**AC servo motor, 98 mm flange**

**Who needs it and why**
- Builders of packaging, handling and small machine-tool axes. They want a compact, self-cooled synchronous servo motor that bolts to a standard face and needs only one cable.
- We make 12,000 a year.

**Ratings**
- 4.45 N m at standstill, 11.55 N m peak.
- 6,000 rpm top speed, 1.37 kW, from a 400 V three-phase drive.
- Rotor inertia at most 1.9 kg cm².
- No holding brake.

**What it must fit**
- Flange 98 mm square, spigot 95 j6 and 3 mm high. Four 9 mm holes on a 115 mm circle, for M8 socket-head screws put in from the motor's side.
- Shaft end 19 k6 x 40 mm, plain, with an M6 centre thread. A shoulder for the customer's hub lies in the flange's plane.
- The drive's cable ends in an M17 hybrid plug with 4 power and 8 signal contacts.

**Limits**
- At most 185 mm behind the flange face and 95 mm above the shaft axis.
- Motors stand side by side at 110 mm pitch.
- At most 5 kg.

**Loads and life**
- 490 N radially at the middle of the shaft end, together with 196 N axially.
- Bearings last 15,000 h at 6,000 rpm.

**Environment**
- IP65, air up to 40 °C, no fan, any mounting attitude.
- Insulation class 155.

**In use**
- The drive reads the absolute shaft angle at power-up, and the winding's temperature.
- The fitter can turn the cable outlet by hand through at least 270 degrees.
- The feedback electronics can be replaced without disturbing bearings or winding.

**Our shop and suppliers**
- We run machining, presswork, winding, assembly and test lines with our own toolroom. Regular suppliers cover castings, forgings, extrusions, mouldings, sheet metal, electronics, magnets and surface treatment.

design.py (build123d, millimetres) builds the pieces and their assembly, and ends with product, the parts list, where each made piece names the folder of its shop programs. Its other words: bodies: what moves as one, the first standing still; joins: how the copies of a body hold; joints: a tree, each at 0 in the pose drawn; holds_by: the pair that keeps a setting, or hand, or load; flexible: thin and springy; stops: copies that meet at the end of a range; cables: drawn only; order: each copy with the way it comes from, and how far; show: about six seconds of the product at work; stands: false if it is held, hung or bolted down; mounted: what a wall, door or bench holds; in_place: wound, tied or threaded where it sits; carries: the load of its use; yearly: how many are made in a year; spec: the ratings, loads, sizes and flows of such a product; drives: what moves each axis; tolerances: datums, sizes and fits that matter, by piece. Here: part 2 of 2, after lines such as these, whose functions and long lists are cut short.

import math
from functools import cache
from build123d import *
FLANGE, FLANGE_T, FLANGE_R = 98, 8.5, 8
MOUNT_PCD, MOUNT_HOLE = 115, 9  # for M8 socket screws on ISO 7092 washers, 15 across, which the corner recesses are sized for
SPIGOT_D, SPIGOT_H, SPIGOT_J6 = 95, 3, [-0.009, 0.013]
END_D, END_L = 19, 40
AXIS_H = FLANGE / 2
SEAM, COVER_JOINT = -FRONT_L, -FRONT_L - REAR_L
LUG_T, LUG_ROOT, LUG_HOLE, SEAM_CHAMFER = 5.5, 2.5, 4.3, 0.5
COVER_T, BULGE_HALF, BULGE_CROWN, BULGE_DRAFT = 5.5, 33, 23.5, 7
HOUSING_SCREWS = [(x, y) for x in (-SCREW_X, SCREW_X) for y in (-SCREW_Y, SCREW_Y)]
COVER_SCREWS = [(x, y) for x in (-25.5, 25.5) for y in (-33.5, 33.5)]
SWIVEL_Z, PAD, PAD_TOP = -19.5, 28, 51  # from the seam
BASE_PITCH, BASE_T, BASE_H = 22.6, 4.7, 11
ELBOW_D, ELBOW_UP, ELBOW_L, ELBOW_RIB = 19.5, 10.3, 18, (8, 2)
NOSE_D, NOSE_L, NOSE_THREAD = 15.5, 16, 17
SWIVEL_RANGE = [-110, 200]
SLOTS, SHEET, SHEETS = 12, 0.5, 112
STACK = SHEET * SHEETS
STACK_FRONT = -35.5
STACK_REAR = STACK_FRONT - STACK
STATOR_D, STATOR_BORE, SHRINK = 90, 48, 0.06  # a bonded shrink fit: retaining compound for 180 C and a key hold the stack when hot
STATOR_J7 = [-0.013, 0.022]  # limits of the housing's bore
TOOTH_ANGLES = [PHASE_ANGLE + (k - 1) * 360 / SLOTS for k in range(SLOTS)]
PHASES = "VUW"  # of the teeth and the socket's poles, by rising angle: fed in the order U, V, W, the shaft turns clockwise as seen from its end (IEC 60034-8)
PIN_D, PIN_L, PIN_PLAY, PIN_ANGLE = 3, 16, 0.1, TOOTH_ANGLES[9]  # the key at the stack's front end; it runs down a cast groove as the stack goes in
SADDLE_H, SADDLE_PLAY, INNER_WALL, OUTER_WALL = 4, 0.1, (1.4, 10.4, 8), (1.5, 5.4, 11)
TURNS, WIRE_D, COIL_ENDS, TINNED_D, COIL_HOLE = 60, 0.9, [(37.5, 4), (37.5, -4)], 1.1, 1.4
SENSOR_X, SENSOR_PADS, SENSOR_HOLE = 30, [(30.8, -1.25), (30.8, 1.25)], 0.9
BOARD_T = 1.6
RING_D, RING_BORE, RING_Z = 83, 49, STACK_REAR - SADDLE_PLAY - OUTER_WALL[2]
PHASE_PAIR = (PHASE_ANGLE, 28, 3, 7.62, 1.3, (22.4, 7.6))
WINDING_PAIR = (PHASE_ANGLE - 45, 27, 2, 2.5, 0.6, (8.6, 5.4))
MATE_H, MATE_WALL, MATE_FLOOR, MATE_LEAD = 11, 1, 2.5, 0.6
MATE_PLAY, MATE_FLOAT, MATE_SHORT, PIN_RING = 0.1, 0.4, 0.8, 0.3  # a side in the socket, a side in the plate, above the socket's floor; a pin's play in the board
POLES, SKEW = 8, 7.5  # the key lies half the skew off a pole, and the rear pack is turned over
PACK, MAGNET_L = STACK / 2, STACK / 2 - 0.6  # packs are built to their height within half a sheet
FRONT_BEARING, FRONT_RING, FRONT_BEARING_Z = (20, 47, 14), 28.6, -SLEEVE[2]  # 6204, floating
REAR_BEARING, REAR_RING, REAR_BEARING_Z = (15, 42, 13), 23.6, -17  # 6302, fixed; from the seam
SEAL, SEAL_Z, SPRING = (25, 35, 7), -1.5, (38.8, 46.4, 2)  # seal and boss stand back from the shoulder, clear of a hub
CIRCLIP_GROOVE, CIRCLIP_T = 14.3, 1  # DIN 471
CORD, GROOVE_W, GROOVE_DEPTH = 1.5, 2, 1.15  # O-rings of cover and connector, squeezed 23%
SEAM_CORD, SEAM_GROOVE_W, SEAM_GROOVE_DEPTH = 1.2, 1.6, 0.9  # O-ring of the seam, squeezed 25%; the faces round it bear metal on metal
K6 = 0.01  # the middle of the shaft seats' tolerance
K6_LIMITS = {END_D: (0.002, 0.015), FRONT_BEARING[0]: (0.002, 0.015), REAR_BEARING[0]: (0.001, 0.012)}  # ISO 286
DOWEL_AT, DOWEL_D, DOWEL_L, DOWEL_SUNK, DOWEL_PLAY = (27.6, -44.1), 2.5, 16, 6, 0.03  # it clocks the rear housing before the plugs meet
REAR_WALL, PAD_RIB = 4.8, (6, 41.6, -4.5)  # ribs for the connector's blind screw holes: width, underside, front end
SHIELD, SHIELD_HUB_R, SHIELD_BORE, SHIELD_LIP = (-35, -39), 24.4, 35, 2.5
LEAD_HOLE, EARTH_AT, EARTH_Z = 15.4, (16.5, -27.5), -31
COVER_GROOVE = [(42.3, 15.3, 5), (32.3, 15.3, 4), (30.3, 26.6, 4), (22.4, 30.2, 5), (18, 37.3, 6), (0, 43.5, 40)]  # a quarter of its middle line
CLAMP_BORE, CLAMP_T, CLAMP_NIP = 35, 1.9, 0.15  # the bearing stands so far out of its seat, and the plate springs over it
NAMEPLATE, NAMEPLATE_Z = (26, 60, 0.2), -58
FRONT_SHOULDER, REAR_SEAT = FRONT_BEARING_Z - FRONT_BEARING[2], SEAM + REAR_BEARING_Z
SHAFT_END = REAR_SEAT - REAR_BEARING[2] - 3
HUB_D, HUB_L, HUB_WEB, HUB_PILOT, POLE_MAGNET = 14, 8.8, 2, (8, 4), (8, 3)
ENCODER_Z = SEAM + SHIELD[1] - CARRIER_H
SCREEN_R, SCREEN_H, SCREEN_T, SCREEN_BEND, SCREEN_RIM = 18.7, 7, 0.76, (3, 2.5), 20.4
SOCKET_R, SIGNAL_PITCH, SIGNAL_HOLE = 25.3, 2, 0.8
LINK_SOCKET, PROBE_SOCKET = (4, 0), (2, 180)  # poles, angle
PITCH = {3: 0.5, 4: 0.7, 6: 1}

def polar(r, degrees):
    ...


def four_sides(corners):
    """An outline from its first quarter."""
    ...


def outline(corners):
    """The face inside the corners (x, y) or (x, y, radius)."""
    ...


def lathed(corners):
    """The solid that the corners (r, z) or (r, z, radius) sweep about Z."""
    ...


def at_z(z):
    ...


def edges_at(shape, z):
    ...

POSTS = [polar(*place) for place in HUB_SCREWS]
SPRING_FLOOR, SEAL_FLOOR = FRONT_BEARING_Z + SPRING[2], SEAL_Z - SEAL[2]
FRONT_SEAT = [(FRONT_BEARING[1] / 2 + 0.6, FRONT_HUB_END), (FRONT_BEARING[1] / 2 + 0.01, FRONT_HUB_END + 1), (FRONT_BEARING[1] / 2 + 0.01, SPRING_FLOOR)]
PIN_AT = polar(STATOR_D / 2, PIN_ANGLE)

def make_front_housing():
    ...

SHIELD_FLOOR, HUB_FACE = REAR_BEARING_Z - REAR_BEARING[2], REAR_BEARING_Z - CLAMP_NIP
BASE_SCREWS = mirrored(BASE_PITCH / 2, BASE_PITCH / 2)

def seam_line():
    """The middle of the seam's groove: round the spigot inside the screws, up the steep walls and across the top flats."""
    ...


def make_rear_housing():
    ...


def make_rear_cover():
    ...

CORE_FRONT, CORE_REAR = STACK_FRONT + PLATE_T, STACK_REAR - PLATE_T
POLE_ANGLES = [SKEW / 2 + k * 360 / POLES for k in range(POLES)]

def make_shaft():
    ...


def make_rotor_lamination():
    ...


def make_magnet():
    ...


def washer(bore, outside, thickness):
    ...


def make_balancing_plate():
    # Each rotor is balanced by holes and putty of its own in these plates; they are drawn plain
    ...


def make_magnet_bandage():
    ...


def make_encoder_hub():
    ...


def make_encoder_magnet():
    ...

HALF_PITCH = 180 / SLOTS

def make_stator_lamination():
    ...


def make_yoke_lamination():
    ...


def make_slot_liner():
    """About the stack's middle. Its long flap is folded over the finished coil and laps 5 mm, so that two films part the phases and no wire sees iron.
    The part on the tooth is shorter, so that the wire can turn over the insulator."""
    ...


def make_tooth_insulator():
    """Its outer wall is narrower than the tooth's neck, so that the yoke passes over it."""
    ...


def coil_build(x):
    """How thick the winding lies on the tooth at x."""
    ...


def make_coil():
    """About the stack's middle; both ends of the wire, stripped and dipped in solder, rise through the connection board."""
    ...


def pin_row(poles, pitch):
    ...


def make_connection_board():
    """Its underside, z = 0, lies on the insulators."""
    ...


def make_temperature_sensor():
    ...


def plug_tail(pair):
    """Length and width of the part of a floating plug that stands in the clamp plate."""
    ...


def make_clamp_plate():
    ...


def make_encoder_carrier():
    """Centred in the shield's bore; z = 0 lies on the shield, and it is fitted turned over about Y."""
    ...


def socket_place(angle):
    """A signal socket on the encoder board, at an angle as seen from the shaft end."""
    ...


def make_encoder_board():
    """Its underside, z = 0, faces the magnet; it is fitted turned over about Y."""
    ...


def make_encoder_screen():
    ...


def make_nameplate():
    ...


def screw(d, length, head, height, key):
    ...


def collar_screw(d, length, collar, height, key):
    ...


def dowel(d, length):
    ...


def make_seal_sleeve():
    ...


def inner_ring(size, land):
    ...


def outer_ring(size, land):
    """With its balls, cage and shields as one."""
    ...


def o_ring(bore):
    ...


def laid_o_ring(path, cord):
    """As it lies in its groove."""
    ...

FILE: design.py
def make_shaft_seal():
    """DIN 3760 form A, with its back at z = 0; its lip is drawn 0.2 into the sleeve, and its jacket 0.1 into the seat."""
    r, outer, width = SEAL[0] / 2, SEAL[1] / 2 + 0.1, SEAL[2]
    return lathed([(r + 0.7, 0), (outer - 0.3, 0), (outer, -0.3), (outer, 0.8 - width), (outer - 0.4, -width), (outer - 1.4, -width), (outer - 1.4, -1.5),
                   (r + 1.5, -1.5), (r + 1.3, -3.4), (r + 2.2, -4), (r + 2.2, -5.8), (r + 0.7, -5.8), (r - 0.2, -4.8), (r + 0.7, -2.6)])


def make_wave_spring():
    """One turn with a gap and four waves, 3.4 high when free; drawn 0.1 into both its seats."""
    inner, outer, height, strip = SPRING[0] / 2, SPRING[1] / 2, SPRING[2], 0.46
    with BuildPart() as spring:
        for angle in range(5, 356, 5):
            with BuildSketch(Plane.XZ.rotated((0, 0, angle))):
                with Locations(((inner + outer) / 2, height / 2 + (height + 0.2 - strip) / 2 * math.cos(math.radians(4 * angle)))):
                    Rectangle(outer - inner, strip)
        loft()
    return spring.part


def make_circlip():
    r = CIRCLIP_GROOVE / 2
    with BuildPart() as clip:
        with BuildSketch():
            with Locations((0, -0.5)):
                Circle(r + 1.7)
            with Locations((-2.2, r + 1.5), (2.2, r + 1.5)):
                Circle(1.8)
                Circle(0.85, mode=Mode.SUBTRACT)
            Circle(r, mode=Mode.SUBTRACT)
            Rectangle(1, 2 * r, align=(Align.CENTER, Align.MIN), mode=Mode.SUBTRACT)
        extrude(amount=CIRCLIP_T)
    return clip.part


def socket(poles, pitch, size, wall, pin, shift):
    """An upright shrouded header with a keyway and a window for the plug's catch; z = 0 on the board, and its middle lies at y = shift from the pins."""
    long, wide, high = size
    with BuildPart() as header:
        with Locations((0, shift)):
            Box(long, wide, high, align=(Align.CENTER, Align.CENTER, Align.MIN))
        with BuildSketch(Plane((0, shift, high))):
            Rectangle(long - 2 * wall, wide - 2 * wall)
            with Locations((0, -wide / 2)):
                Rectangle(1.4, 2 * wall + 0.2)
        extrude(amount=-0.7 * high, mode=Mode.SUBTRACT)
        with Locations((0, shift + wide / 2, 0.6 * high)):
            Box(2.4, 2 * wall + 0.2, 1.2, mode=Mode.SUBTRACT)
        with BuildSketch(at_z(-BOARD_T - 1.5)):
            with Locations(*[(x, 0) for x in pin_row(poles, pitch)]):
                Circle(pin / 2)
        extrude(amount=BOARD_T + 1.5 + 0.8 * high)
    return header.part


def plug(poles, pitch, size, wall, pin, shift, top):
    long, wide, high = size
    back = wide / 2 - wall - 0.05
    with BuildPart() as housing:
        with BuildSketch(Plane((0, shift, 0.3 * high))):
            Rectangle(long - 2 * wall - 0.1, 2 * back)
            with Locations((0, -back)):
                Rectangle(1.2, 2 * wall)
        extrude(amount=top - 0.3 * high)
        with BuildSketch(Plane.YZ.shift_origin((0, shift, 0))):
            add(outline([(back, 0.6 * high - 0.5), (back + 0.35, 0.6 * high + 0.55), (back, 0.6 * high + 0.55)]))
        extrude(amount=1, both=True)
        with Locations(*[(x, 0) for x in pin_row(poles, pitch)]):
            Hole(pin / 2, 0.85 * high)
    return housing.part


PLATE_UP = RING_Z - BOARD_T - REAR_SEAT - CLAMP_T  # from the connection board to the clamp plate
PLUG_BACK = PLATE_UP + CLAMP_T + 1.5


def mate_socket(pair):
    """A shrouded header with a funnel and a keyway; z = 0 on the board, and its pins along X."""
    _, _, poles, pitch, pin, (long, wide) = pair
    with BuildPart() as header:
        Box(long, wide, MATE_H, align=(Align.CENTER, Align.CENTER, Align.MIN))
        with BuildSketch(at_z(MATE_H)):
            Rectangle(long - 2 * MATE_WALL, wide - 2 * MATE_WALL)
        extrude(amount=MATE_FLOOR - MATE_H, mode=Mode.SUBTRACT)
        chamfer(header.faces().sort_by()[-1].inner_wires()[0].edges(), MATE_LEAD)
        with Locations((0, wide / 2, MATE_FLOOR)):
            Box(1.6, 2 * MATE_WALL + 0.2, MATE_H, align=(Align.CENTER, Align.CENTER, Align.MIN), mode=Mode.SUBTRACT)
        with BuildSketch(at_z(-BOARD_T - 0.7)):
            with Locations(*[(x, 0) for x in pin_row(poles, pitch)]):
                Circle(pin / 2)
        extrude(amount=BOARD_T + MATE_H - 1)
    return header.part


def mate_plug(pair):
    """In its socket's frame. The collar bears on the clamp plate as it is mated, and two latches hold behind the plate as it is drawn."""
    _, _, poles, pitch, pin, (long, wide) = pair
    nose, inset, (tail_long, tail_wide) = MATE_FLOOR + MATE_SHORT, 2 * (MATE_WALL + MATE_PLAY), plug_tail(pair)
    with BuildPart() as housing:
        with BuildSketch(at_z(nose)):
            Rectangle(long - inset, wide - inset)
        extrude(amount=PLATE_UP - nose)
        chamfer(edges_at(housing, nose), MATE_LEAD)
        with Locations((0, (wide - inset) / 2, nose + 3)):
            Box(1.2, 2 * MATE_WALL, PLATE_UP - nose - 3, align=(Align.CENTER, Align.CENTER, Align.MIN))
        with BuildSketch(at_z(PLATE_UP)):
            RectangleRounded(long + 0.6, wide, 0.5)
        extrude(amount=-1.5)
        with BuildSketch(at_z(PLATE_UP)):
            RectangleRounded(tail_long, tail_wide, 0.7)
        extrude(amount=PLUG_BACK - PLATE_UP)
        with BuildSketch(Plane.XZ):
            add(outline([(side * (tail_long / 2 + out), z) for side, way in ((1, 1), (-1, -1)) for out, z in [(MATE_FLOAT + 0.6, PLATE_UP + CLAMP_T + 0.1), (0, PLUG_BACK)][::way]]))
        extrude(amount=0.8, both=True)
        with Locations(*[(x, 0) for x in pin_row(poles, pitch)]):
            Hole(pin / 2, MATE_H)
    return housing.part


SIGNAL_TOP = 8


def signal_pair(poles):
    return poles, SIGNAL_PITCH, ((poles - 1) * SIGNAL_PITCH + 3.9, 4.5, 6), 0.5, 0.6, -0.55


def make_angle_sensor():
    """TSSOP-16, with its rows of leads."""
    with BuildPart() as chip:
        Box(4.4, 5, 1.1, align=(Align.CENTER, Align.CENTER, Align.MIN))
        with GridLocations(0, 0.65, 1, 8):
            Box(6.4, 0.25, 0.2, align=(Align.CENTER, Align.CENTER, Align.MIN))
    return chip.part


LUG_L, LUG_SHEET, LUG_BARREL, WASHER_T = 10, 0.8, 3.2, 0.5


def make_earth_lug():
    with BuildPart() as lug:
        with BuildSketch():
            Circle(4)
            Rectangle(6, LUG_BARREL - 0.6, align=(Align.MIN, Align.CENTER))
            Circle(4.3 / 2, mode=Mode.SUBTRACT)
        extrude(amount=LUG_SHEET)
        with BuildSketch(Plane.YZ.offset(5)):
            with Locations((0, LUG_BARREL / 2 + 0.1)):
                Circle(LUG_BARREL / 2)
        extrude(amount=LUG_L - 5)
    return lug.part


# ---- The connector, about its swivel axis, with z = 0 on the pad and the nose toward -X

ELBOW_Z = BASE_H + ELBOW_UP
JOURNAL_R, WAY_R, BASE_RING = 8.5, 7.3, 18
NOSE_PLANE = Plane((-ELBOW_L, 0, ELBOW_Z), x_dir=(0, 1, 0), z_dir=(-1, 0, 0))
POWER_PINS = [(-3.9, -0.9), (0, -4), (3.9, -0.9), (0, 0)]  # W, V, U, earth
SIGNAL_PINS = [polar(4.6, 25 + 130 * k / 7) for k in range(8)]  # contacts 1 to 8
ENCODER_LEADS = [("red", 0), ("white", 2), ("blue", 1), ("yellow", 3)]  # on contacts 1 to 4: supply, data plus, ground, data minus; each with its pole in the encoder plug
POWER_LEAD, SIGNAL_LEAD, SENSOR_LEAD = 1.8, 1, 0.8
POWER_SHIFTS, MOUTH_Y, TIE = (2.2, 4.3, 2.2, -0.2), 44.5, (2.5, 0.8)  # how far in front of the swivel axis the power leads leave the pad's hole, and where; the ties' band
RIBBON_SHIFT, RIBBON_PITCH, POWER_PITCH = -4.2, 1.2, 2  # the encoder leads lie side by side behind them
CONTACT_REAR, STOP_SPAN = -5, (360 - SWIVEL_RANGE[1] + SWIVEL_RANGE[0]) / 2


def stop_lug(low, high, outer, start):
    profile = Plane.XZ.rotated((0, 0, start)) * outline([(WAY_R, low), (outer, low), (outer, high), (WAY_R, high)])
    return Solid.revolve(profile, STOP_SPAN, Axis.Z)


def make_connector_base():
    groove = (BASE_RING + CORD - GROOVE_W) / 2
    with BuildPart() as base:
        add(lathed([(0, 0), (PAD, 0), (PAD, BASE_T), (16.4, BASE_T), (13.2, 6.5, 8), (10.6, BASE_H - 1.6), (10, BASE_H - 1.6), (10, BASE_H), (0, BASE_H)]))
        with BuildSketch():
            RectangleRounded(PAD, PAD, 2.6)
        extrude(amount=BASE_H, mode=Mode.INTERSECT)
        chamfer(edges_at(base, 0), 0.3)
        with Locations(*[(x, y, BASE_H) for x, y in BASE_SCREWS]):
            CounterBoreHole(3.2 / 2, 3.2, BASE_H - BASE_T)
        seat = JOURNAL_R + 0.05
        add(lathed([(0, 0), (WAY_R, 0), (WAY_R, 2.3), (seat, 2.3), (seat, 5.45), (seat + 0.6, 5.45), (seat + 0.6, 6.55), (seat, 6.55), (seat, BASE_H), (0, BASE_H)]), mode=Mode.SUBTRACT)
        add(lathed([(groove, 0), (groove + GROOVE_W, 0), (groove + GROOVE_W, GROOVE_DEPTH), (groove, GROOVE_DEPTH)]), mode=Mode.SUBTRACT)
        add(stop_lug(2, 3.8, seat + 0.2, SWIVEL_RANGE[1] + STOP_SPAN))
    return base.part


def mitred(radius, reach, low):
    """An upright tube and a level one, joined on their mitre."""
    mitre = Plane((0, 0, ELBOW_Z), z_dir=(-1, 0, 1))
    with BuildPart(mode=Mode.PRIVATE) as level:
        with BuildSketch(Plane.YZ.offset(-reach)):
            with Locations((0, ELBOW_Z)):
                Circle(radius)
        extrude(amount=reach + 2 * radius)
        split(bisect_by=mitre)
    with BuildPart() as knee:
        with BuildSketch(at_z(low)):
            Circle(radius + 0.1)
        extrude(amount=ELBOW_Z + 2 * radius)
        split(bisect_by=mitre, keep=Keep.BOTTOM)
        add(level.part)
    return knee.part


def make_connector_elbow():
    r = ELBOW_D / 2
    with BuildPart(mode=Mode.PRIVATE) as lid:  # the wiring lid at the back
        with BuildSketch(at_z(BASE_H)):
            Circle(r + 0.45)
        extrude(amount=ELBOW_D + 0.6)
        with BuildSketch(Plane.XZ):
            add(outline([(r + 1, BASE_H + 0.3), (r + 1, ELBOW_Z + r - 1), (3.6, ELBOW_Z + 3, 3), (3.6, ELBOW_Z - 3.2, 3)]))
        extrude(amount=ELBOW_D, both=True, mode=Mode.INTERSECT)
    with BuildPart() as elbow:
        add(mitred(r, ELBOW_L, BASE_H))
        fillet(elbow.edges().sort_by(Axis.X)[0], 0.6)
        add(lid.part)
        with BuildSketch(Plane.XZ):  # a low rib on top, and a web under the barrel
            with Locations((1 - ELBOW_RIB[0] / 2, ELBOW_Z + r - 0.3)):
                Rectangle(ELBOW_RIB[0], 1)
            add(outline([(0.5 - r, BASE_H + 0.1), (0.5 - r, ELBOW_Z - r + 0.5), (-r - 3.5, ELBOW_Z - r + 0.5), (-r - 2.5, BASE_H + 0.1)]))
        extrude(amount=ELBOW_RIB[1] / 2, both=True)
        for angle in range(-108, 109, 24):  # grip lines on each side of the rib, longer toward the top
            with BuildSketch(NOSE_PLANE.offset(-1)):
                with Locations(polar(r, angle - 90)):
                    Circle(0.2)
            extrude(amount=-(ELBOW_L - 1.5 + r * math.cos(math.radians(angle)) * 0.9), mode=Mode.SUBTRACT)
        add(lathed([(0, 4), (JOURNAL_R, 4), (JOURNAL_R, 5.5), (JOURNAL_R + 0.55, 5.5), (JOURNAL_R + 0.55, 6.5), (JOURNAL_R, 6.5), (JOURNAL_R, BASE_H), (0, BASE_H)]))
        add(mitred(WAY_R + 0.2, ELBOW_L, 0), mode=Mode.SUBTRACT)
        add(stop_lug(2.5, 4.2, JOURNAL_R - 0.1, 0))
    return elbow.part


def make_connector_nose():
    """M17 x 1, its thread and quick-lock collars cut away at both sides; z = 0 on the elbow's face."""
    r, crest = NOSE_D / 2, NOSE_THREAD / 2
    thread = [p for k in range(5) for p in ((r + 0.15, 7.2 + k), (crest, 7.6 + k), (crest, 7.8 + k))]
    with BuildPart() as nose:
        add(lathed([(r - 0.1, 2.5), (crest + 0.5, 2.5), (crest + 0.5, 3.7), (r + 0.2, 3.9), (r + 0.2, 5.2), (crest + 0.5, 5.4), (crest + 0.5, 5.8), (r + 0.2, 6.5), *thread, (r + 0.15, 12.2), (r - 0.1, 12.2)]))
        Box(2 * NOSE_D, 5, 2 * NOSE_L, mode=Mode.SUBTRACT)
        add(lathed([(r - 0.1, 5.4), (r + 0.35, 5.4), (r + 0.35, 5.8), (r - 0.1, 6.3)]))
        add(lathed([(6.6, -3), (WAY_R + 0.2, -3), (WAY_R + 0.2, 0), (r, 0), (r, NOSE_L - 0.4), (r - 0.4, NOSE_L), (6.6, NOSE_L)]))
        with Locations((0, 6.7, NOSE_L - 3.5)):  # coding key
            Box(1.2, 1.2, 6)
    return nose.part


def make_connector_insert():
    with BuildPart() as insert:
        with BuildSketch(at_z(CONTACT_REAR + 2)):
            Circle(6.6)
        extrude(amount=11)
        with Locations(*POWER_PINS):
            Hole(1.5 / 2, NOSE_L)
        with Locations(*SIGNAL_PINS):
            Hole(0.8 / 2, NOSE_L)
    return insert.part


def cable_tie(bundle, head):
    """Drawn tight round the face that a bundle of leads fills, with its lock at the place head."""
    wide, thick = TIE
    with BuildPart() as tie:
        with BuildSketch(at_z(-wide / 2)):
            add(bundle)
            offset(amount=thick)
            with Locations(head):
                Rectangle(2.6, 3)
            add(bundle, mode=Mode.SUBTRACT)
        extrude(amount=wide)
    return tie.part


def ribbon_tie(leads, pitch, d):
    return cable_tie(SlotCenterToCenter((leads - 1) * pitch, d), Pos(-(leads - 1) * pitch / 2 - d / 2 - 1.5, 0))


def contact(d):
    return lathed([(0, CONTACT_REAR), (d / 2, CONTACT_REAR), (d / 2, NOSE_L - 2, d * 0.4), (0, NOSE_L - 2)])


# ---------------------------------------------------------------- Places

AXIS = Plane((0, 0, AXIS_H), x_dir=(0, 1, 0), z_dir=(1, 0, 0)).location
CONNECTOR = Pos(SEAM + SWIVEL_Z, 0, AXIS_H + PAD_TOP)
NOSE = CONNECTOR * NOSE_PLANE.location


def fore(z, x=0, y=0, turn=0):
    """At z along the shaft, facing the shaft end."""
    return AXIS * Pos(x, y, z) * Rot(0, 0, turn)


def aft(z, x=0, y=0):
    """The same, facing the cover."""
    return fore(z, x, y) * Rot(0, 180, 0)


def mate_place(pair):
    return fore(RING_Z - BOARD_T, turn=pair[0]) * Pos(pair[1], 0) * Rot(0, 0, 90) * Rot(180, 0, 0)


PHASE_PLACE, WINDING_PLACE = mate_place(PHASE_PAIR), mate_place(WINDING_PAIR)
LINK_PLACE, PROBE_PLACE = (aft(ENCODER_Z - BOARD_T) * socket_place(angle) for _, angle in (LINK_SOCKET, PROBE_SOCKET))
SENSOR_PLACE = fore(STACK_REAR - SADDLE_PLAY - SADDLE_H - coil_build(SENSOR_X), turn=TOOTH_ANGLES[-1]) * Pos(SENSOR_X, 0) * Rot(180, 0, 0) * Rot(0, -HALF_PITCH, 0)
LUG_PLACE = fore(SEAM + EARTH_Z, *EARTH_AT, turn=50)
LEAD_R = 5.6  # the power leads' least bend
POWER_TIE_PLACE = PHASE_PLACE * Plane((-15, 0, PLUG_BACK + LEAD_R + POWER_PITCH), x_dir=(0, 0, -1), z_dir=(1, 0, 0)).location
SIGNAL_TIE_PLACE = AXIS * Plane((30.2, 12, SEAM + SWIVEL_Z + RIBBON_SHIFT), x_dir=(0, 0, 1), z_dir=(0.25, -1, 0)).location
MIDDLE, OVER = STACK_FRONT - STACK / 2, Rot(180, 0, 0)
MAGNET_PLACES = [fore(MIDDLE + way * PACK / 2 - MAGNET_L / 2, turn=way * a) for way in (1, -1) for a in POLE_ANGLES]
NAMEPLATE_PLACE = fore(NAMEPLATE_Z, AXIS_H) * Rot(0, 90, 0) * Rot(0, 0, 90)

if __name__ == "__main__":
    star_sheet, yoke_sheet, rotor_sheet = make_stator_lamination(), make_yoke_lamination(), make_rotor_lamination()
    magnet, plate = make_magnet(), make_balancing_plate()
    insulator, liner, coil, power_pin, signal_pin = make_tooth_insulator(), make_slot_liner(), make_coil(), contact(1.5), contact(0.8)
    housing_screw, cover_screw, base_screw = screw(4, 16, 7, 2.8, 2.5), screw(3, 12, 5.5, 2, 2), screw(3, 10, 5.5, 2, 2)
    clamp_screw, board_screw = screw(3, 8, 5.5, 3, 2.5), collar_screw(3, 16, 6.9, 1.65, 2)
    assembly = Compound(children=[
        fore(0) * make_front_housing(),  # Front housing-1
        fore(SEAM) * make_rear_housing(),  # Rear housing-1
        fore(COVER_JOINT) * make_rear_cover(),  # Rear cover-1
        *[aft(SEAM - LUG_T, *p) * housing_screw for p in HOUSING_SCREWS],  # Housing screw
        *[aft(COVER_JOINT - COVER_T, *p) * cover_screw for p in COVER_SCREWS],  # Cover screw
        fore(SEAM - SEAM_GROOVE_DEPTH / 2) * laid_o_ring(seam_line(), SEAM_CORD),  # Housing gasket-1
        fore(SEAM + DOWEL_SUNK - DOWEL_L, *DOWEL_AT) * dowel(DOWEL_D, DOWEL_L),  # Housing dowel-1
        fore(COVER_JOINT - GROOVE_DEPTH / 2) * laid_o_ring(outline(four_sides(COVER_GROOVE)).outer_wire(), CORD),  # Cover O-ring-1
        fore(STACK_FRONT - PIN_L, *PIN_AT) * dowel(PIN_D, PIN_L),  # Stator pin-1
        NAMEPLATE_PLACE * make_nameplate(),  # Nameplate-1
        *[fore(STACK_FRONT - (k + 1) * SHEET, turn=PIN_ANGLE) * star_sheet for k in range(SHEETS)],  # Stator lamination
        *[fore(STACK_FRONT - (k + 1) * SHEET, turn=PIN_ANGLE) * yoke_sheet for k in range(SHEETS)],  # Yoke lamination
        *[fore(MIDDLE, turn=a) * liner for a in TOOTH_ANGLES],  # Slot liner
        *[fore(MIDDLE, turn=a) * OVER * liner for a in TOOTH_ANGLES],  # Slot liner
        *[fore(STACK_FRONT + SADDLE_PLAY, turn=a) * insulator for a in TOOTH_ANGLES],  # Tooth insulator
        *[fore(STACK_REAR - SADDLE_PLAY, turn=a) * OVER * insulator for a in TOOTH_ANGLES],  # Tooth insulator
        *[fore(MIDDLE, turn=a) * coil for a in TOOTH_ANGLES],  # Coil
        SENSOR_PLACE * make_temperature_sensor(),  # Temperature sensor-1
        aft(RING_Z) * make_connection_board(),  # Connection board-1
        PHASE_PLACE * mate_socket(PHASE_PAIR),  # Phase socket-1
        PHASE_PLACE * mate_plug(PHASE_PAIR),  # Phase plug-1
        WINDING_PLACE * mate_socket(WINDING_PAIR),  # Pt1000 socket-1
        WINDING_PLACE * mate_plug(WINDING_PAIR),  # Pt1000 plug-1
        fore(0) * make_shaft(),  # Shaft-1
        *[fore(z) * plate for z in (STACK_FRONT, CORE_REAR)],  # Balancing plate
        *[fore(STACK_FRONT - (k + 1) * SHEET) * rotor_sheet for k in range(SHEETS // 2)],  # Rotor lamination
        *[fore(MIDDLE - k * SHEET) * OVER * rotor_sheet for k in range(SHEETS // 2)],  # Rotor lamination
        *[place * magnet for place in MAGNET_PLACES],  # Rotor magnet
        fore(CORE_REAR) * make_magnet_bandage(),  # Magnet bandage-1
        fore(FRONT_SHOULDER) * inner_ring(FRONT_BEARING, FRONT_RING),  # Front bearing inner ring-1
        fore(FRONT_SHOULDER) * outer_ring(FRONT_BEARING, FRONT_RING),  # Front bearing outer ring-1
        fore(FRONT_BEARING_Z) * make_wave_spring(),  # Wave spring-1
        fore(FRONT_BEARING_Z) * make_seal_sleeve(),  # Seal sleeve-1
        aft(SEAL_FLOOR) * make_shaft_seal(),  # Shaft seal-1
        fore(SEAM + SHIELD_FLOOR) * inner_ring(REAR_BEARING, REAR_RING),  # Rear bearing inner ring-1
        fore(SEAM + SHIELD_FLOOR) * outer_ring(REAR_BEARING, REAR_RING),  # Rear bearing outer ring-1
        fore(SEAM + SHIELD_FLOOR - CIRCLIP_T) * make_circlip(),  # Circlip-1
        fore(REAR_SEAT) * make_clamp_plate(),  # Clamp plate-1
        *[fore(REAR_SEAT + CLAMP_T, *p) * clamp_screw for p in POSTS],  # Clamp screw
        fore(SHAFT_END) * make_encoder_hub(),  # Encoder hub-1
        aft(SHAFT_END - HUB_WEB) * screw(3, 12, 5.5, 3, 2.5),  # Hub screw-1
        fore(SHAFT_END - HUB_L) * make_encoder_magnet(),  # Encoder magnet-1
        aft(SEAM + SHIELD[1]) * make_encoder_carrier(),  # Encoder carrier-1
        aft(ENCODER_Z) * make_encoder_board(),  # Encoder board-1
        fore(ENCODER_Z) * make_angle_sensor(),  # Angle sensor-1
        LINK_PLACE * socket(*signal_pair(LINK_SOCKET[0])),  # Encoder socket-1
        LINK_PLACE * plug(*signal_pair(LINK_SOCKET[0]), SIGNAL_TOP),  # Encoder plug-1
        PROBE_PLACE * socket(*signal_pair(PROBE_SOCKET[0])),  # Sensor socket-1
        PROBE_PLACE * plug(*signal_pair(PROBE_SOCKET[0]), SIGNAL_TOP),  # Sensor plug-1
        aft(ENCODER_Z - BOARD_T) * make_encoder_screen(),  # Encoder screen-1
        *[aft(ENCODER_Z - BOARD_T - SCREEN_T, *p) * board_screw for p in POSTS],  # Board screw
        LUG_PLACE * make_earth_lug(),  # Earth lug-1
        LUG_PLACE * Pos(0, 0, LUG_SHEET) * washer(4.3, 9, WASHER_T),  # Earth spring washer-1
        LUG_PLACE * Pos(0, 0, LUG_SHEET + WASHER_T) * screw(4, 8, 7, 4, 3),  # Earth screw-1
        POWER_TIE_PLACE * ribbon_tie(3, POWER_PITCH, POWER_LEAD),  # Power tie-1
        SIGNAL_TIE_PLACE * ribbon_tie(4, RIBBON_PITCH, SIGNAL_LEAD),  # Signal tie-1
        CONNECTOR * Pos(0, 0, GROOVE_DEPTH / 2) * o_ring(BASE_RING),  # Connector O-ring-1
        CONNECTOR * make_connector_base(),  # Connector base-1
        *[CONNECTOR * Pos(*p, BASE_T) * base_screw for p in BASE_SCREWS],  # Connector screw
        CONNECTOR * make_connector_elbow(),  # Connector elbow-1
        NOSE * make_connector_nose(),  # Connector nose-1
        NOSE * make_connector_insert(),  # Connector insert-1
        *[NOSE * Pos(*p) * power_pin for p in POWER_PINS],  # Power contact
        *[NOSE * Pos(*p) * signal_pin for p in SIGNAL_PINS],  # Signal contact
    ])


# ---------------------------------------------------------------- Leads

FORWARD, REARWARD, UP, DOWN = [1, 0, 0], [-1, 0, 0], [0, 0, 1], [0, 0, -1]
KNEE_R, LOOP_R = 9, 3.3


def spot(place, point, way, body="stator"):
    """A cable's point and heading, given in a piece's own frame."""
    start, end = (place * Pos(*point)).position, (place * Pos(*point) * Pos(*way)).position
    return [body, list(start), list(end - start)]


def from_contact(pin, shift):
    """From a contact round the elbow's knee and loose through the pad's hole, which it leaves so far in front of the swivel axis."""
    x, y = pin
    return [spot(NOSE, (x, y, CONTACT_REAR), DOWN, "elbow"), spot(NOSE, (x, y, KNEE_R - ELBOW_L), DOWN, "elbow"),
            spot(CONNECTOR, (-y, x, ELBOW_Z - KNEE_R), DOWN, "elbow"), spot(CONNECTOR, (shift, x, MOUTH_Y - PAD_TOP), DOWN)]


def into_plug(place, x):
    """Past the encoder board's rim, round a loop and into a signal plug."""
    return [spot(place, (x, 2 * LOOP_R, -4), UP), spot(place, (x, 2 * LOOP_R, SIGNAL_TOP), UP),
            spot(place, (x, LOOP_R, SIGNAL_TOP + LOOP_R), (0, -1, 0)), spot(place, (x, 0, SIGNAL_TOP), DOWN)]


def phase_lead(k):
    """U, V or W: round the hub's left side, through a slack bow in the side arm, past the tie and forward into the plug."""
    pole = PHASES.index("UVW"[k])
    pin, shift, x = POWER_PINS[2 - k], POWER_SHIFTS[2 - k], pin_row(*PHASE_PAIR[2:4])[pole]
    lane, bend = pole * POWER_PITCH, LEAD_R + pole * POWER_PITCH
    z = RING_Z - BOARD_T - PLUG_BACK - bend
    return [*from_contact(pin, shift), spot(AXIS, (-11, 34.5 + lane, SEAM + SWIVEL_Z + shift), (-1, 0, 0)), spot(AXIS, (-24.5 - lane, 28, z), (-0.2, -1, 0)),
            spot(AXIS, (-31.5, 14, z), (-1, -0.8, 0)), spot(AXIS, (-39, 3.5, z), (0, -1, 0)), spot(POWER_TIE_PLACE, ((1 - pole) * POWER_PITCH, 0, 0), UP),
            spot(PHASE_PLACE, (x - bend, 0, PLUG_BACK + bend), FORWARD), spot(PHASE_PLACE, (x, 0, PLUG_BACK), DOWN)]


def earth_lead():
    """Round the hub's right side and through a slack bow to its lug."""
    z = SEAM + SWIVEL_Z + POWER_SHIFTS[3]
    return [*from_contact(POWER_PINS[3], POWER_SHIFTS[3]), spot(AXIS, (11, 37.5, z), (1, 0, 0)), spot(AXIS, (27.5, 27, z + 0.6), (0.15, -1, 0)),
            spot(AXIS, (30.5, 14.5, z + 0.6), (0.7, -1, 0)), spot(AXIS, (39.5, 0, z), (0, -1, 0)), spot(AXIS, (30, -12.5, z - 6), (-0.8, -0.8, -0.5)),
            spot(LUG_PLACE, (LUG_L, 0, LUG_BARREL / 2 + 0.1), REARWARD)]


def encoder_lead(pin, y):
    """Through a slack bow in the top corner, past the tie and back through the side window."""
    along = -y / SIGNAL_PITCH * RIBBON_PITCH
    shift, rim = RIBBON_SHIFT + along, SOCKET_R + 2 * LOOP_R
    z = SEAM + SWIVEL_Z + shift
    return [*from_contact(pin, shift), spot(AXIS, (pin[0] / 2 + 10, PAD_RIB[1] - 2.8, z), (1, 0, 0)), spot(AXIS, (22, 43, z), (1, 0, 0)), spot(AXIS, (27.5, 36, z), (0.1, -1, 0)),
            spot(SIGNAL_TIE_PLACE, (along, 0, 0), UP), spot(AXIS, (rim, y + 4, z), (0, -1, 0)), spot(AXIS, (rim, y, z - 4), DOWN), *into_plug(LINK_PLACE, y)]


def sensor_tail(side):
    """From the Pt1000 up through its hole in the connection board."""
    return [spot(SENSOR_PLACE, (side * 0.5, -2.2, 0.7), (0, -1, 0)), spot(fore(RING_Z, turn=WINDING_PAIR[0]), (*SENSOR_PADS[side < 0], 0), DOWN)]


def sensor_lead(side):
    """From the floating plug back through the side window."""
    return [spot(WINDING_PLACE, (side * WINDING_PAIR[3] / 2, 0, PLUG_BACK), UP), spot(AXIS, (-SOCKET_R - 2 * LOOP_R, -side, SEAM + SHIELD[0]), DOWN), *into_plug(PROBE_PLACE, side)]


# ---------------------------------------------------------------- Product

def copies(name, count, first=1):
    return [f"{name}-{k}" for k in range(first, first + count)]


def put(names, way, travel):
    return {"put": [names] if isinstance(names, str) else names, "from": way, "travel": travel}


def low_head(d, length):
    return {"bought": f"low head socket cap screw DIN 7984 M{d}x{length}", "material": "steel", "finish": "blackened steel",
            "threads": [{"male": True, "d": d, "pitch": PITCH[d], "from": [0, 0, 0], "to": [0, 0, -length]}]}


def k6_seat(d, z):
    """A ground seat of the shaft, with its limits counted from the size as drawn."""
    return {"at": [(d + K6) / 2, 0, z], "size": [round(limit - K6, 3) for limit in K6_LIMITS[d]]}


def housed(name, celsius, grams, finish="white plastic"):
    return {"bought": f"{name}, {celsius} C", "material": "PPS-GF40", "finish": finish, "grams": grams}


def stacked(group, sheets):
    """A pack of sheets, laid on a mandrel and bonded."""
    return {"group": group, "steps": [{"put": sheets[:1]}, *[put(sheet, REARWARD, 5) for sheet in sheets[1:]]]}


def wound(k):
    """A coil, wound on a mandrel over its insulators and liners and baked; the liners' flaps are folded shut afterwards."""
    return {"group": f"coil {k + 1}", "steps": [{"put": [FRONT_CAPS[k]]}, put(LINERS[k], REARWARD, 15), put(LINERS[SLOTS + k], REARWARD, 15), put(REAR_CAPS[k], REARWARD, 15),
                                                {"put": [COILS[k]], "in_place": "wound"}]}


STAR_SHEETS, YOKE_SHEETS, ROTOR_SHEETS = (copies(f"{name} lamination", SHEETS) for name in ("Stator", "Yoke", "Rotor"))
PACKS, MAGNETS = (ROTOR_SHEETS[:SHEETS // 2], ROTOR_SHEETS[SHEETS // 2:]), copies("Rotor magnet", 2 * POLES)
COILS, LINERS, FRONT_CAPS, REAR_CAPS = copies("Coil", SLOTS), copies("Slot liner", 2 * SLOTS), copies("Tooth insulator", SLOTS), copies("Tooth insulator", SLOTS, SLOTS + 1)
SWIVELLING = ["Connector elbow-1", "Connector nose-1", "Connector insert-1", *copies("Power contact", 4), *copies("Signal contact", 8)]
M17 = "M17 rotatable angled hybrid connector 630 V 15 A, 4 power and 8 signal contacts"
FRONT_6204, REAR_6302 = (f"deep groove ball bearing {size}, polyurea grease for 160 C" for size in ("6204-2Z/C3, 20 x 47 x 14", "6302-2Z/C3, 15 x 42 x 13"))
PAINT = "#1a1a1a paint"  # RAL 9005
WINDING_CLASS, ENCODER_GRADE = 155, 125  # deg C; the plugs and sockets on the connection board run as hot as the winding

product = {
    "name": "AC servo motor, 98 mm flange, 4.45 N m",
    "yearly": 12000,
    "pieces": {
        "Front housing": {"folder": "front_housing", "material": "aluminium A380", "finish": PAINT, "inside": "aluminium"},
        "Rear housing": {"folder": "rear_housing", "material": "aluminium A380", "finish": PAINT, "inside": "aluminium"},
        "Rear cover": {"folder": "rear_cover", "material": "aluminium A380", "finish": PAINT, "inside": "aluminium"},
        "Shaft": {"folder": "shaft", "material": "steel C45", "finish": "steel"},
        "Stator lamination": {"folder": "stator_lamination", "material": "electrical steel M400-50A", "finish": "steel"},
        "Yoke lamination": {"folder": "yoke_lamination", "material": "electrical steel M400-50A", "finish": "steel"},
        "Rotor lamination": {"folder": "rotor_lamination", "material": "electrical steel M400-50A", "finish": "steel"},
        "Balancing plate": {"folder": "balancing_plate", "material": "aluminium 5052-H32", "finish": "aluminium"},
        "Tooth insulator": {"folder": "tooth_insulator", "material": "PPS-GF40", "finish": "#d9cfae plastic"},
        "Slot liner": {"folder": "slot_liner", "material": "PPSU", "finish": "#efe9d8 plastic"},
        "Connection board": {"folder": "connection_board", "material": "FR4", "finish": "green plastic"},
        "Clamp plate": {"folder": "clamp_plate", "material": "structural steel S355", "finish": "zinc steel"},
        "Encoder hub": {"folder": "encoder_hub", "material": "brass C360", "finish": "brass"},
        "Encoder carrier": {"folder": "encoder_carrier", "material": "PPS-GF40", "finish": "#5a4a3a plastic"},
        "Encoder board": {"folder": "encoder_board", "material": "FR4", "finish": "green plastic"},
        "Encoder screen": {"folder": "encoder_screen", "material": "steel DC01", "finish": "zinc steel"},
        "Nameplate": {"folder": "nameplate", "material": "PET", "finish": "#c4c6c8 plastic"},
        "Coil": {"bought": f"self-bonding enamelled copper winding wire {WIRE_D} mm, class 200, coil of {TURNS} turns", "material": "copper", "finish": "copper", "grams": 54},
        "Rotor magnet": {"bought": "NdFeB N42UH crowned arc magnet", "material": "NdFeB", "finish": "nickel", "grams": 7.7},
        "Magnet bandage": {"bought": "resin-impregnated glass banding tape 0.3 mm", "material": "glass fibre", "finish": "#d8d2a0 plastic", "grams": 5},
        "Encoder magnet": {"bought": "MAGNET 8x3"},  # grade N35SH, magnetised across its diameter
        "Front bearing inner ring": {"bought": FRONT_6204, "material": "bearing steel 100Cr6", "finish": "steel", "grams": 30},
        "Front bearing outer ring": {"bought": FRONT_6204, "material": "bearing steel 100Cr6", "finish": "steel", "grams": 76},
        "Rear bearing inner ring": {"bought": REAR_6302, "material": "bearing steel 100Cr6", "finish": "steel", "grams": 21},
        "Rear bearing outer ring": {"bought": REAR_6302, "material": "bearing steel 100Cr6", "finish": "steel", "grams": 61},
        "Seal sleeve": {"bought": "hardened inner ring 20 x 25 x 12.5, ground without lead", "material": "bearing steel 100Cr6", "finish": "steel", "grams": 17},
        "Wave spring": {"bought": "single-turn wave spring for a 47 mm bearing, 100 N", "material": "spring steel", "finish": "steel", "flexible": True, "grams": 1.5},
        "Circlip": {"bought": "circlip DIN 471 15 x 1", "material": "spring steel", "finish": "blackened steel", "flexible": True, "grams": 0.7},
        "Shaft seal": {"bought": "radial shaft seal DIN 3760 A 25 x 35 x 7 FKM", "material": "rubber FKM", "finish": "#4a3228 rubber", "grams": 6},
        "Housing gasket": {"bought": "O-ring 100 x 1.2 FKM", "material": "rubber FKM", "finish": "black rubber", "grams": 0.7},
        "Cover O-ring": {"bought": "O-ring ISO 3601, 85 x 1.5 FKM", "material": "rubber FKM", "finish": "black rubber", "grams": 0.9},
        "Connector O-ring": {"bought": "ORING 18x1.5", "material": "rubber FKM"},
        "Stator pin": {"bought": f"ISO2338 {PIN_D}x{PIN_L}"},
        "Housing dowel": {"bought": f"ISO2338 {DOWEL_D}x{DOWEL_L}"},
        "Housing screw": low_head(4, 16),
        "Cover screw": low_head(3, 12),
        "Connector screw": low_head(3, 10),
        "Clamp screw": {"bought": "ISO4762 M3x8"},
        "Hub screw": {"bought": "ISO4762 M3x12", "material": "stainless steel 304"},
        "Earth screw": {"bought": "ISO4762 M4x8"},
        "Earth spring washer": {"bought": "DIN137 M4"},
        "Board screw": {"bought": "button head socket screw with collar, ISO 7380-2, M3x16", "material": "steel", "finish": "zinc steel",
                        "threads": [{"male": True, "d": 3, "pitch": PITCH[3], "from": [0, 0, 0], "to": [0, 0, -16]}]},
        "Earth lug": {"bought": "crimp ring terminal M4 for protective earth", "material": "copper", "finish": "tin", "grams": 0.6},
        "Power tie": {"bought": "cable tie 2.5 mm, heat-stabilised", "material": "PA6", "finish": "white plastic", "grams": 0.1},
        "Signal tie": {"bought": "cable tie 2.5 mm, heat-stabilised", "material": "PA6", "finish": "white plastic", "grams": 0.1},
        "Temperature sensor": {"bought": "Pt1000 winding temperature sensor with reinforced insulation", "material": "ceramic", "finish": "white plastic", "grams": 0.1},
        "Angle sensor": {"bought": "MT6835 magnetic angle sensor chip 3.3 V, TSSOP-16", "material": "epoxy", "finish": "black plastic", "grams": 0.1},
        "Phase socket": housed("keyed blind-mate power header, 3 poles, 7.62 pitch, 630 V 16 A", WINDING_CLASS, 2),
        "Phase plug": housed("keyed blind-mate crimp plug, floating panel mount, 3 poles, 7.62 pitch, 630 V 16 A", WINDING_CLASS, 3, "#d8722a plastic"),
        "Pt1000 socket": housed("keyed blind-mate signal header, 2 poles, 2.5 pitch", WINDING_CLASS, 0.5),
        "Pt1000 plug": housed("keyed blind-mate crimp plug, floating panel mount, 2 poles, 2.5 pitch", WINDING_CLASS, 0.7),
        "Encoder socket": housed("keyed latching header, 4 poles, 2.0 pitch", ENCODER_GRADE, 0.3),
        "Encoder plug": housed("keyed latching crimp plug, 4 poles, 2.0 pitch", ENCODER_GRADE, 0.3),
        "Sensor socket": housed("keyed latching header, 2 poles, 2.0 pitch", ENCODER_GRADE, 0.2),
        "Sensor plug": housed("keyed latching crimp plug, 2 poles, 2.0 pitch", ENCODER_GRADE, 0.2),
        "Connector base": {"bought": M17, "material": "zinc", "finish": PAINT, "grams": 24},
        "Connector elbow": {"bought": M17, "material": "zinc", "finish": PAINT, "grams": 26},
        "Connector nose": {"bought": M17, "material": "brass", "finish": "nickel", "grams": 10},
        "Connector insert": {"bought": M17, "material": "PBT-GF30 V0", "finish": "#d8722a plastic", "grams": 2},
        "Power contact": {"bought": M17, "material": "brass", "finish": "gold", "grams": 0.3},
        "Signal contact": {"bought": M17, "material": "brass", "finish": "gold", "grams": 0.1},
    },
    "bodies": {
        "stator": ["Front housing-1"],
        "rotor": ["Shaft-1", *copies("Balancing plate", 2), *ROTOR_SHEETS, *MAGNETS, "Magnet bandage-1", "Front bearing inner ring-1", "Rear bearing inner ring-1",
                  "Seal sleeve-1", "Circlip-1", "Encoder hub-1", "Hub screw-1", "Encoder magnet-1"],
        "elbow": SWIVELLING,
    },
    "joins": [
        # The packs are bonded by their baking varnish; the impregnating resin sets coils, star and yoke as one, which is shrunk in with retaining compound.
        *[[a, b, "glue"] for pack in (STAR_SHEETS, YOKE_SHEETS, *PACKS) for a, b in zip(pack, pack[1:])],
        *[[STAR_SHEETS[k], YOKE_SHEETS[k], "glue"] for k in (0, SHEETS // 2, -1)],
        *[[sheet, "Front housing-1", "press"] for sheet in YOKE_SHEETS],
        ["Stator pin-1", YOKE_SHEETS[PIN_L], "glue"],
        ["Housing dowel-1", "Front housing-1", "press"],
        *[[liner, STAR_SHEETS[SHEETS // 2], "glue"] for liner in LINERS],
        *[[coil, other, "glue"] for others in (FRONT_CAPS, REAR_CAPS, LINERS) for coil, other in zip(2 * COILS, others)],
        *[[coil, "Connection board-1", "solder"] for coil in COILS],
        ["Temperature sensor-1", COILS[-1], "glue"],
        *[[f"{lead} socket-1", "Connection board-1", "solder"] for lead in ("Phase", "Pt1000")],
        *[[f"{lead} plug-1", "Clamp plate-1", "snap"] for lead in ("Phase", "Pt1000")],
        *[[pack[k], "Shaft-1", "glue"] for pack in PACKS for k in (0, SHEETS // 4, -1)],
        *[[part, "Shaft-1", "press"] for part in (*copies("Balancing plate", 2), "Front bearing inner ring-1", "Rear bearing inner ring-1", "Seal sleeve-1")],
        *[[magnet, ROTOR_SHEETS[SHEETS // 4 + k // POLES * SHEETS // 2], "glue"] for k, magnet in enumerate(MAGNETS)],
        *[["Magnet bandage-1", plate, "glue"] for plate in copies("Balancing plate", 2)],
        ["Shaft seal-1", "Front housing-1", "press"],
        ["Encoder hub-1", "Shaft-1", "glue"],  # retaining compound on the pilot, under the hub screw
        ["Encoder magnet-1", "Encoder hub-1", "glue"],
        *[[part, "Encoder board-1", "solder"] for part in ("Angle sensor-1", "Encoder socket-1", "Sensor socket-1")],
        *[[f"{lead} plug-1", f"{lead} socket-1", "snap"] for lead in ("Encoder", "Sensor")],
        ["Nameplate-1", "Front housing-1", "glue"],
    ],
    "joints": [
        {"name": "shaft", "type": "hinge", "on": "stator", "moves": "rotor", "at": [0, 0, AXIS_H], "axis": FORWARD},
        {"name": "swivel", "type": "hinge", "on": "stator", "moves": "elbow", "at": list(CONNECTOR.position), "axis": UP, "range": SWIVEL_RANGE,
         "holds_by": ["Connector base-1", "Connector elbow-1"]},
    ],
    "stops": [{"joint": "swivel", "at": end, "between": ["Connector base-1", "Connector elbow-1"]} for end in SWIVEL_RANGE],
    # "rated" holds at standstill; at 6000 rpm the 1.37 kW leave 2.2 N m
    "drives": [{"joint": "shaft", "by": ["Coil-1", "Rotor magnet-1"], "rated": 4.45, "peak": 11.55, "speed": 36000, "brake": False}],
    # Supply, all from the cabinet's drive through the M17 connector:
    #   U, V, W   400 V three-phase PWM, 5 A at standstill, 14.5 A peak from cold; 1 mm2 leads to the phase plug, the connection board and the coils
    #   earth     1 mm2 to the ring lug, under its own screw on the rear housing's bare boss
    #   encoder   12 V, 20 mA on contacts 1 and 3 and an RS-485 pair on 2 and 4, to the encoder plug; a step-down converter on the board makes its 3.3 V
    #   Pt1000    1.6 mA from the encoder board through the sensor plug, the Pt1000 plug and the connection board
    # The shield and brake contacts, 5 to 8, stay empty. Fuses and stop circuit are in the drive, which takes the phases off.
    # The swivel's twist takes up to 8 mm of each lead; no tie holds them before their bows, which give 12 mm or more.
    "cables": [
        *[{"d": POWER_LEAD, "finish": f"{colour} plastic", "through": phase_lead(k)} for k, colour in enumerate(("brown", "black", "grey"))],
        {"d": POWER_LEAD, "finish": "#9bc226 plastic", "through": earth_lead()},
        *[{"d": SIGNAL_LEAD, "finish": f"{colour} plastic", "through": encoder_lead(pin, pin_row(4, SIGNAL_PITCH)[pole])}
          for pin, (colour, pole) in zip(SIGNAL_PINS, ENCODER_LEADS)],
        *[{"d": SENSOR_LEAD, "finish": f"{colour} plastic", "through": way(side)} for way in (sensor_tail, sensor_lead) for colour, side in (("red", 1), ("white", -1))],
    ],
    "order": [
        stacked("star", STAR_SHEETS), stacked("yoke", YOKE_SHEETS), stacked("front pack", PACKS[0]), stacked("rear pack", PACKS[1]),
        *[wound(k) for k in range(SLOTS)],
        {"group": "wound stator", "steps": [
            {"put": ["@star"]},
            *[put(f"@coil {k + 1}", list(Plane(fore(0, turn=a)).x_dir), 20) for k, a in enumerate(TOOTH_ANGLES)],
            put("@yoke", FORWARD, 75), put("Stator pin-1", list(Plane(fore(0, turn=PIN_ANGLE)).x_dir), 5),
            put("Temperature sensor-1", REARWARD, 10), put("Connection board-1", REARWARD, 10), put(["Phase socket-1", "Pt1000 socket-1"], REARWARD, 10)]},
        # The leads come with their plugs and lug. Their crimp contacts are led through the clamp plate's window, or the shield's, and out of the pad,
        # and click into the connector's insert before it is screwed on; then the leads are laid in their bows and tied.
        {"group": "shield", "steps": [
            {"put": ["Rear housing-1"]},
            put(["Rear bearing inner ring-1", "Rear bearing outer ring-1"], FORWARD, 20), put("Clamp plate-1", FORWARD, 10), put(copies("Clamp screw", 3), FORWARD, 15),
            put("Connector O-ring-1", UP, 5), put(["Connector base-1", *SWIVELLING], UP, 10),
            *[{"put": [name], "path": [[0, 0, 10.5], [x, y, 0]]} if x < 0 else put(name, UP, 15) for name, (x, y) in zip(copies("Connector screw", 4), BASE_SCREWS)],
            put(["Phase plug-1", "Pt1000 plug-1"], FORWARD, 25), {"put": ["Power tie-1", "Signal tie-1"], "in_place": "tied"},
            put("Earth lug-1", FORWARD, 40), put("Earth spring washer-1", FORWARD, 40), put("Earth screw-1", FORWARD, 45), put("Housing gasket-1", FORWARD, 25)]},
        {"group": "rotor", "steps": [
            {"put": ["Shaft-1"]},
            *[put(part, REARWARD, 110) for part in ("Balancing plate-1", "@front pack", "@rear pack")],
            *[put(magnet, list(Plane(place).x_dir), 10) for magnet, place in zip(MAGNETS, MAGNET_PLACES)],
            put("Balancing plate-2", REARWARD, 50),
            {"put": ["Magnet bandage-1"], "in_place": "wound"},
            put(["Front bearing inner ring-1", "Front bearing outer ring-1"], FORWARD, 70), put("Seal sleeve-1", FORWARD, 55),
            # The shaft stands with its output end on the press's anvil, and a tube through the shield's bore pushes on the inner ring, so no ball takes the force.
            put("@shield", REARWARD, 45), put("Circlip-1", REARWARD, 40)]},
        {"group": "encoder", "steps": [
            {"put": ["Encoder board-1"]}, put("Angle sensor-1", FORWARD, 5), put(["Encoder socket-1", "Sensor socket-1"], REARWARD, 10)]},
        {"group": "cover", "steps": [{"put": ["Rear cover-1"]}, put("Cover O-ring-1", FORWARD, 10)]},
        {"put": ["Front housing-1"]},
        put("@wound stator", REARWARD, 90), put("Housing dowel-1", REARWARD, 10), put("Wave spring-1", REARWARD, 110), put("@rotor", REARWARD, 160),
        put(copies("Housing screw", 4), REARWARD, 60), put("Shaft seal-1", FORWARD, 50),
        put("Encoder hub-1", REARWARD, 40), put("Hub screw-1", REARWARD, 35), put("Encoder magnet-1", REARWARD, 20),
        put("Encoder carrier-1", REARWARD, 25),
        put("@encoder", REARWARD, 20), put("Encoder screen-1", REARWARD, 15), put(copies("Board screw", 3), REARWARD, 25),
        put(["Encoder plug-1", "Sensor plug-1"], REARWARD, 15), put("@cover", REARWARD, 15), put(copies("Cover screw", 4), REARWARD, 20),
        put("Nameplate-1", [0, 1, 0], 5),
    ],
    "show": [
        {"move": {"swivel": 90}, "seconds": 1}, {"move": {"shaft": 1440}, "seconds": 2, "steady": True}, {"move": {"shaft": 0}, "seconds": 1.5},
        {"move": {"swivel": 180}, "seconds": 0.7}, {"move": {"swivel": 0}, "seconds": 1},
    ],
    "tolerances": {
        "Front housing": {"features": [{"at": [SPIGOT_D / 2, 0, SPIGOT_H / 2], "size": SPIGOT_J6}, {"at": [STATOR_D / 2, 0, MIDDLE], "size": STATOR_J7},
                                       {"at": [FRONT_SEAT[-1][0], 0, FRONT_BEARING_Z], "size": "JS6"}]},
        "Yoke lamination": {"features": [{"at": [0, (STATOR_D + SHRINK) / 2, SHEET / 2], "size": "js6"}]},
        "Shaft": {"features": [k6_seat(END_D, END_L / 2), k6_seat(FRONT_BEARING[0], FRONT_BEARING_Z), k6_seat(REAR_BEARING[0], REAR_SEAT - REAR_BEARING[2] / 2)]},
    },
    "stands": False,
    "mounted": ["Front housing-1"],
    "carries": [{"on": ["Shaft-1"], "newtons": 490}],
    "spec": {"grams": 4500, "size": [207, FLANGE, 131], "volts": 400, "watts": 1370, "ip": 65,
             "mates": [["Front housing-1", f"PCD {MOUNT_PCD}"], ["Shaft-1", "M6"]],
             "loads": [{"on": "Shaft-1", "newtons": 490, "way": DOWN, "at": [END_L / 2, 0, AXIS_H]},
                       {"on": "Shaft-1", "newtons": 196, "way": REARWARD, "at": [END_L, 0, AXIS_H]}, {"joint": "shaft", "newton_metres": 11.55}]},
}
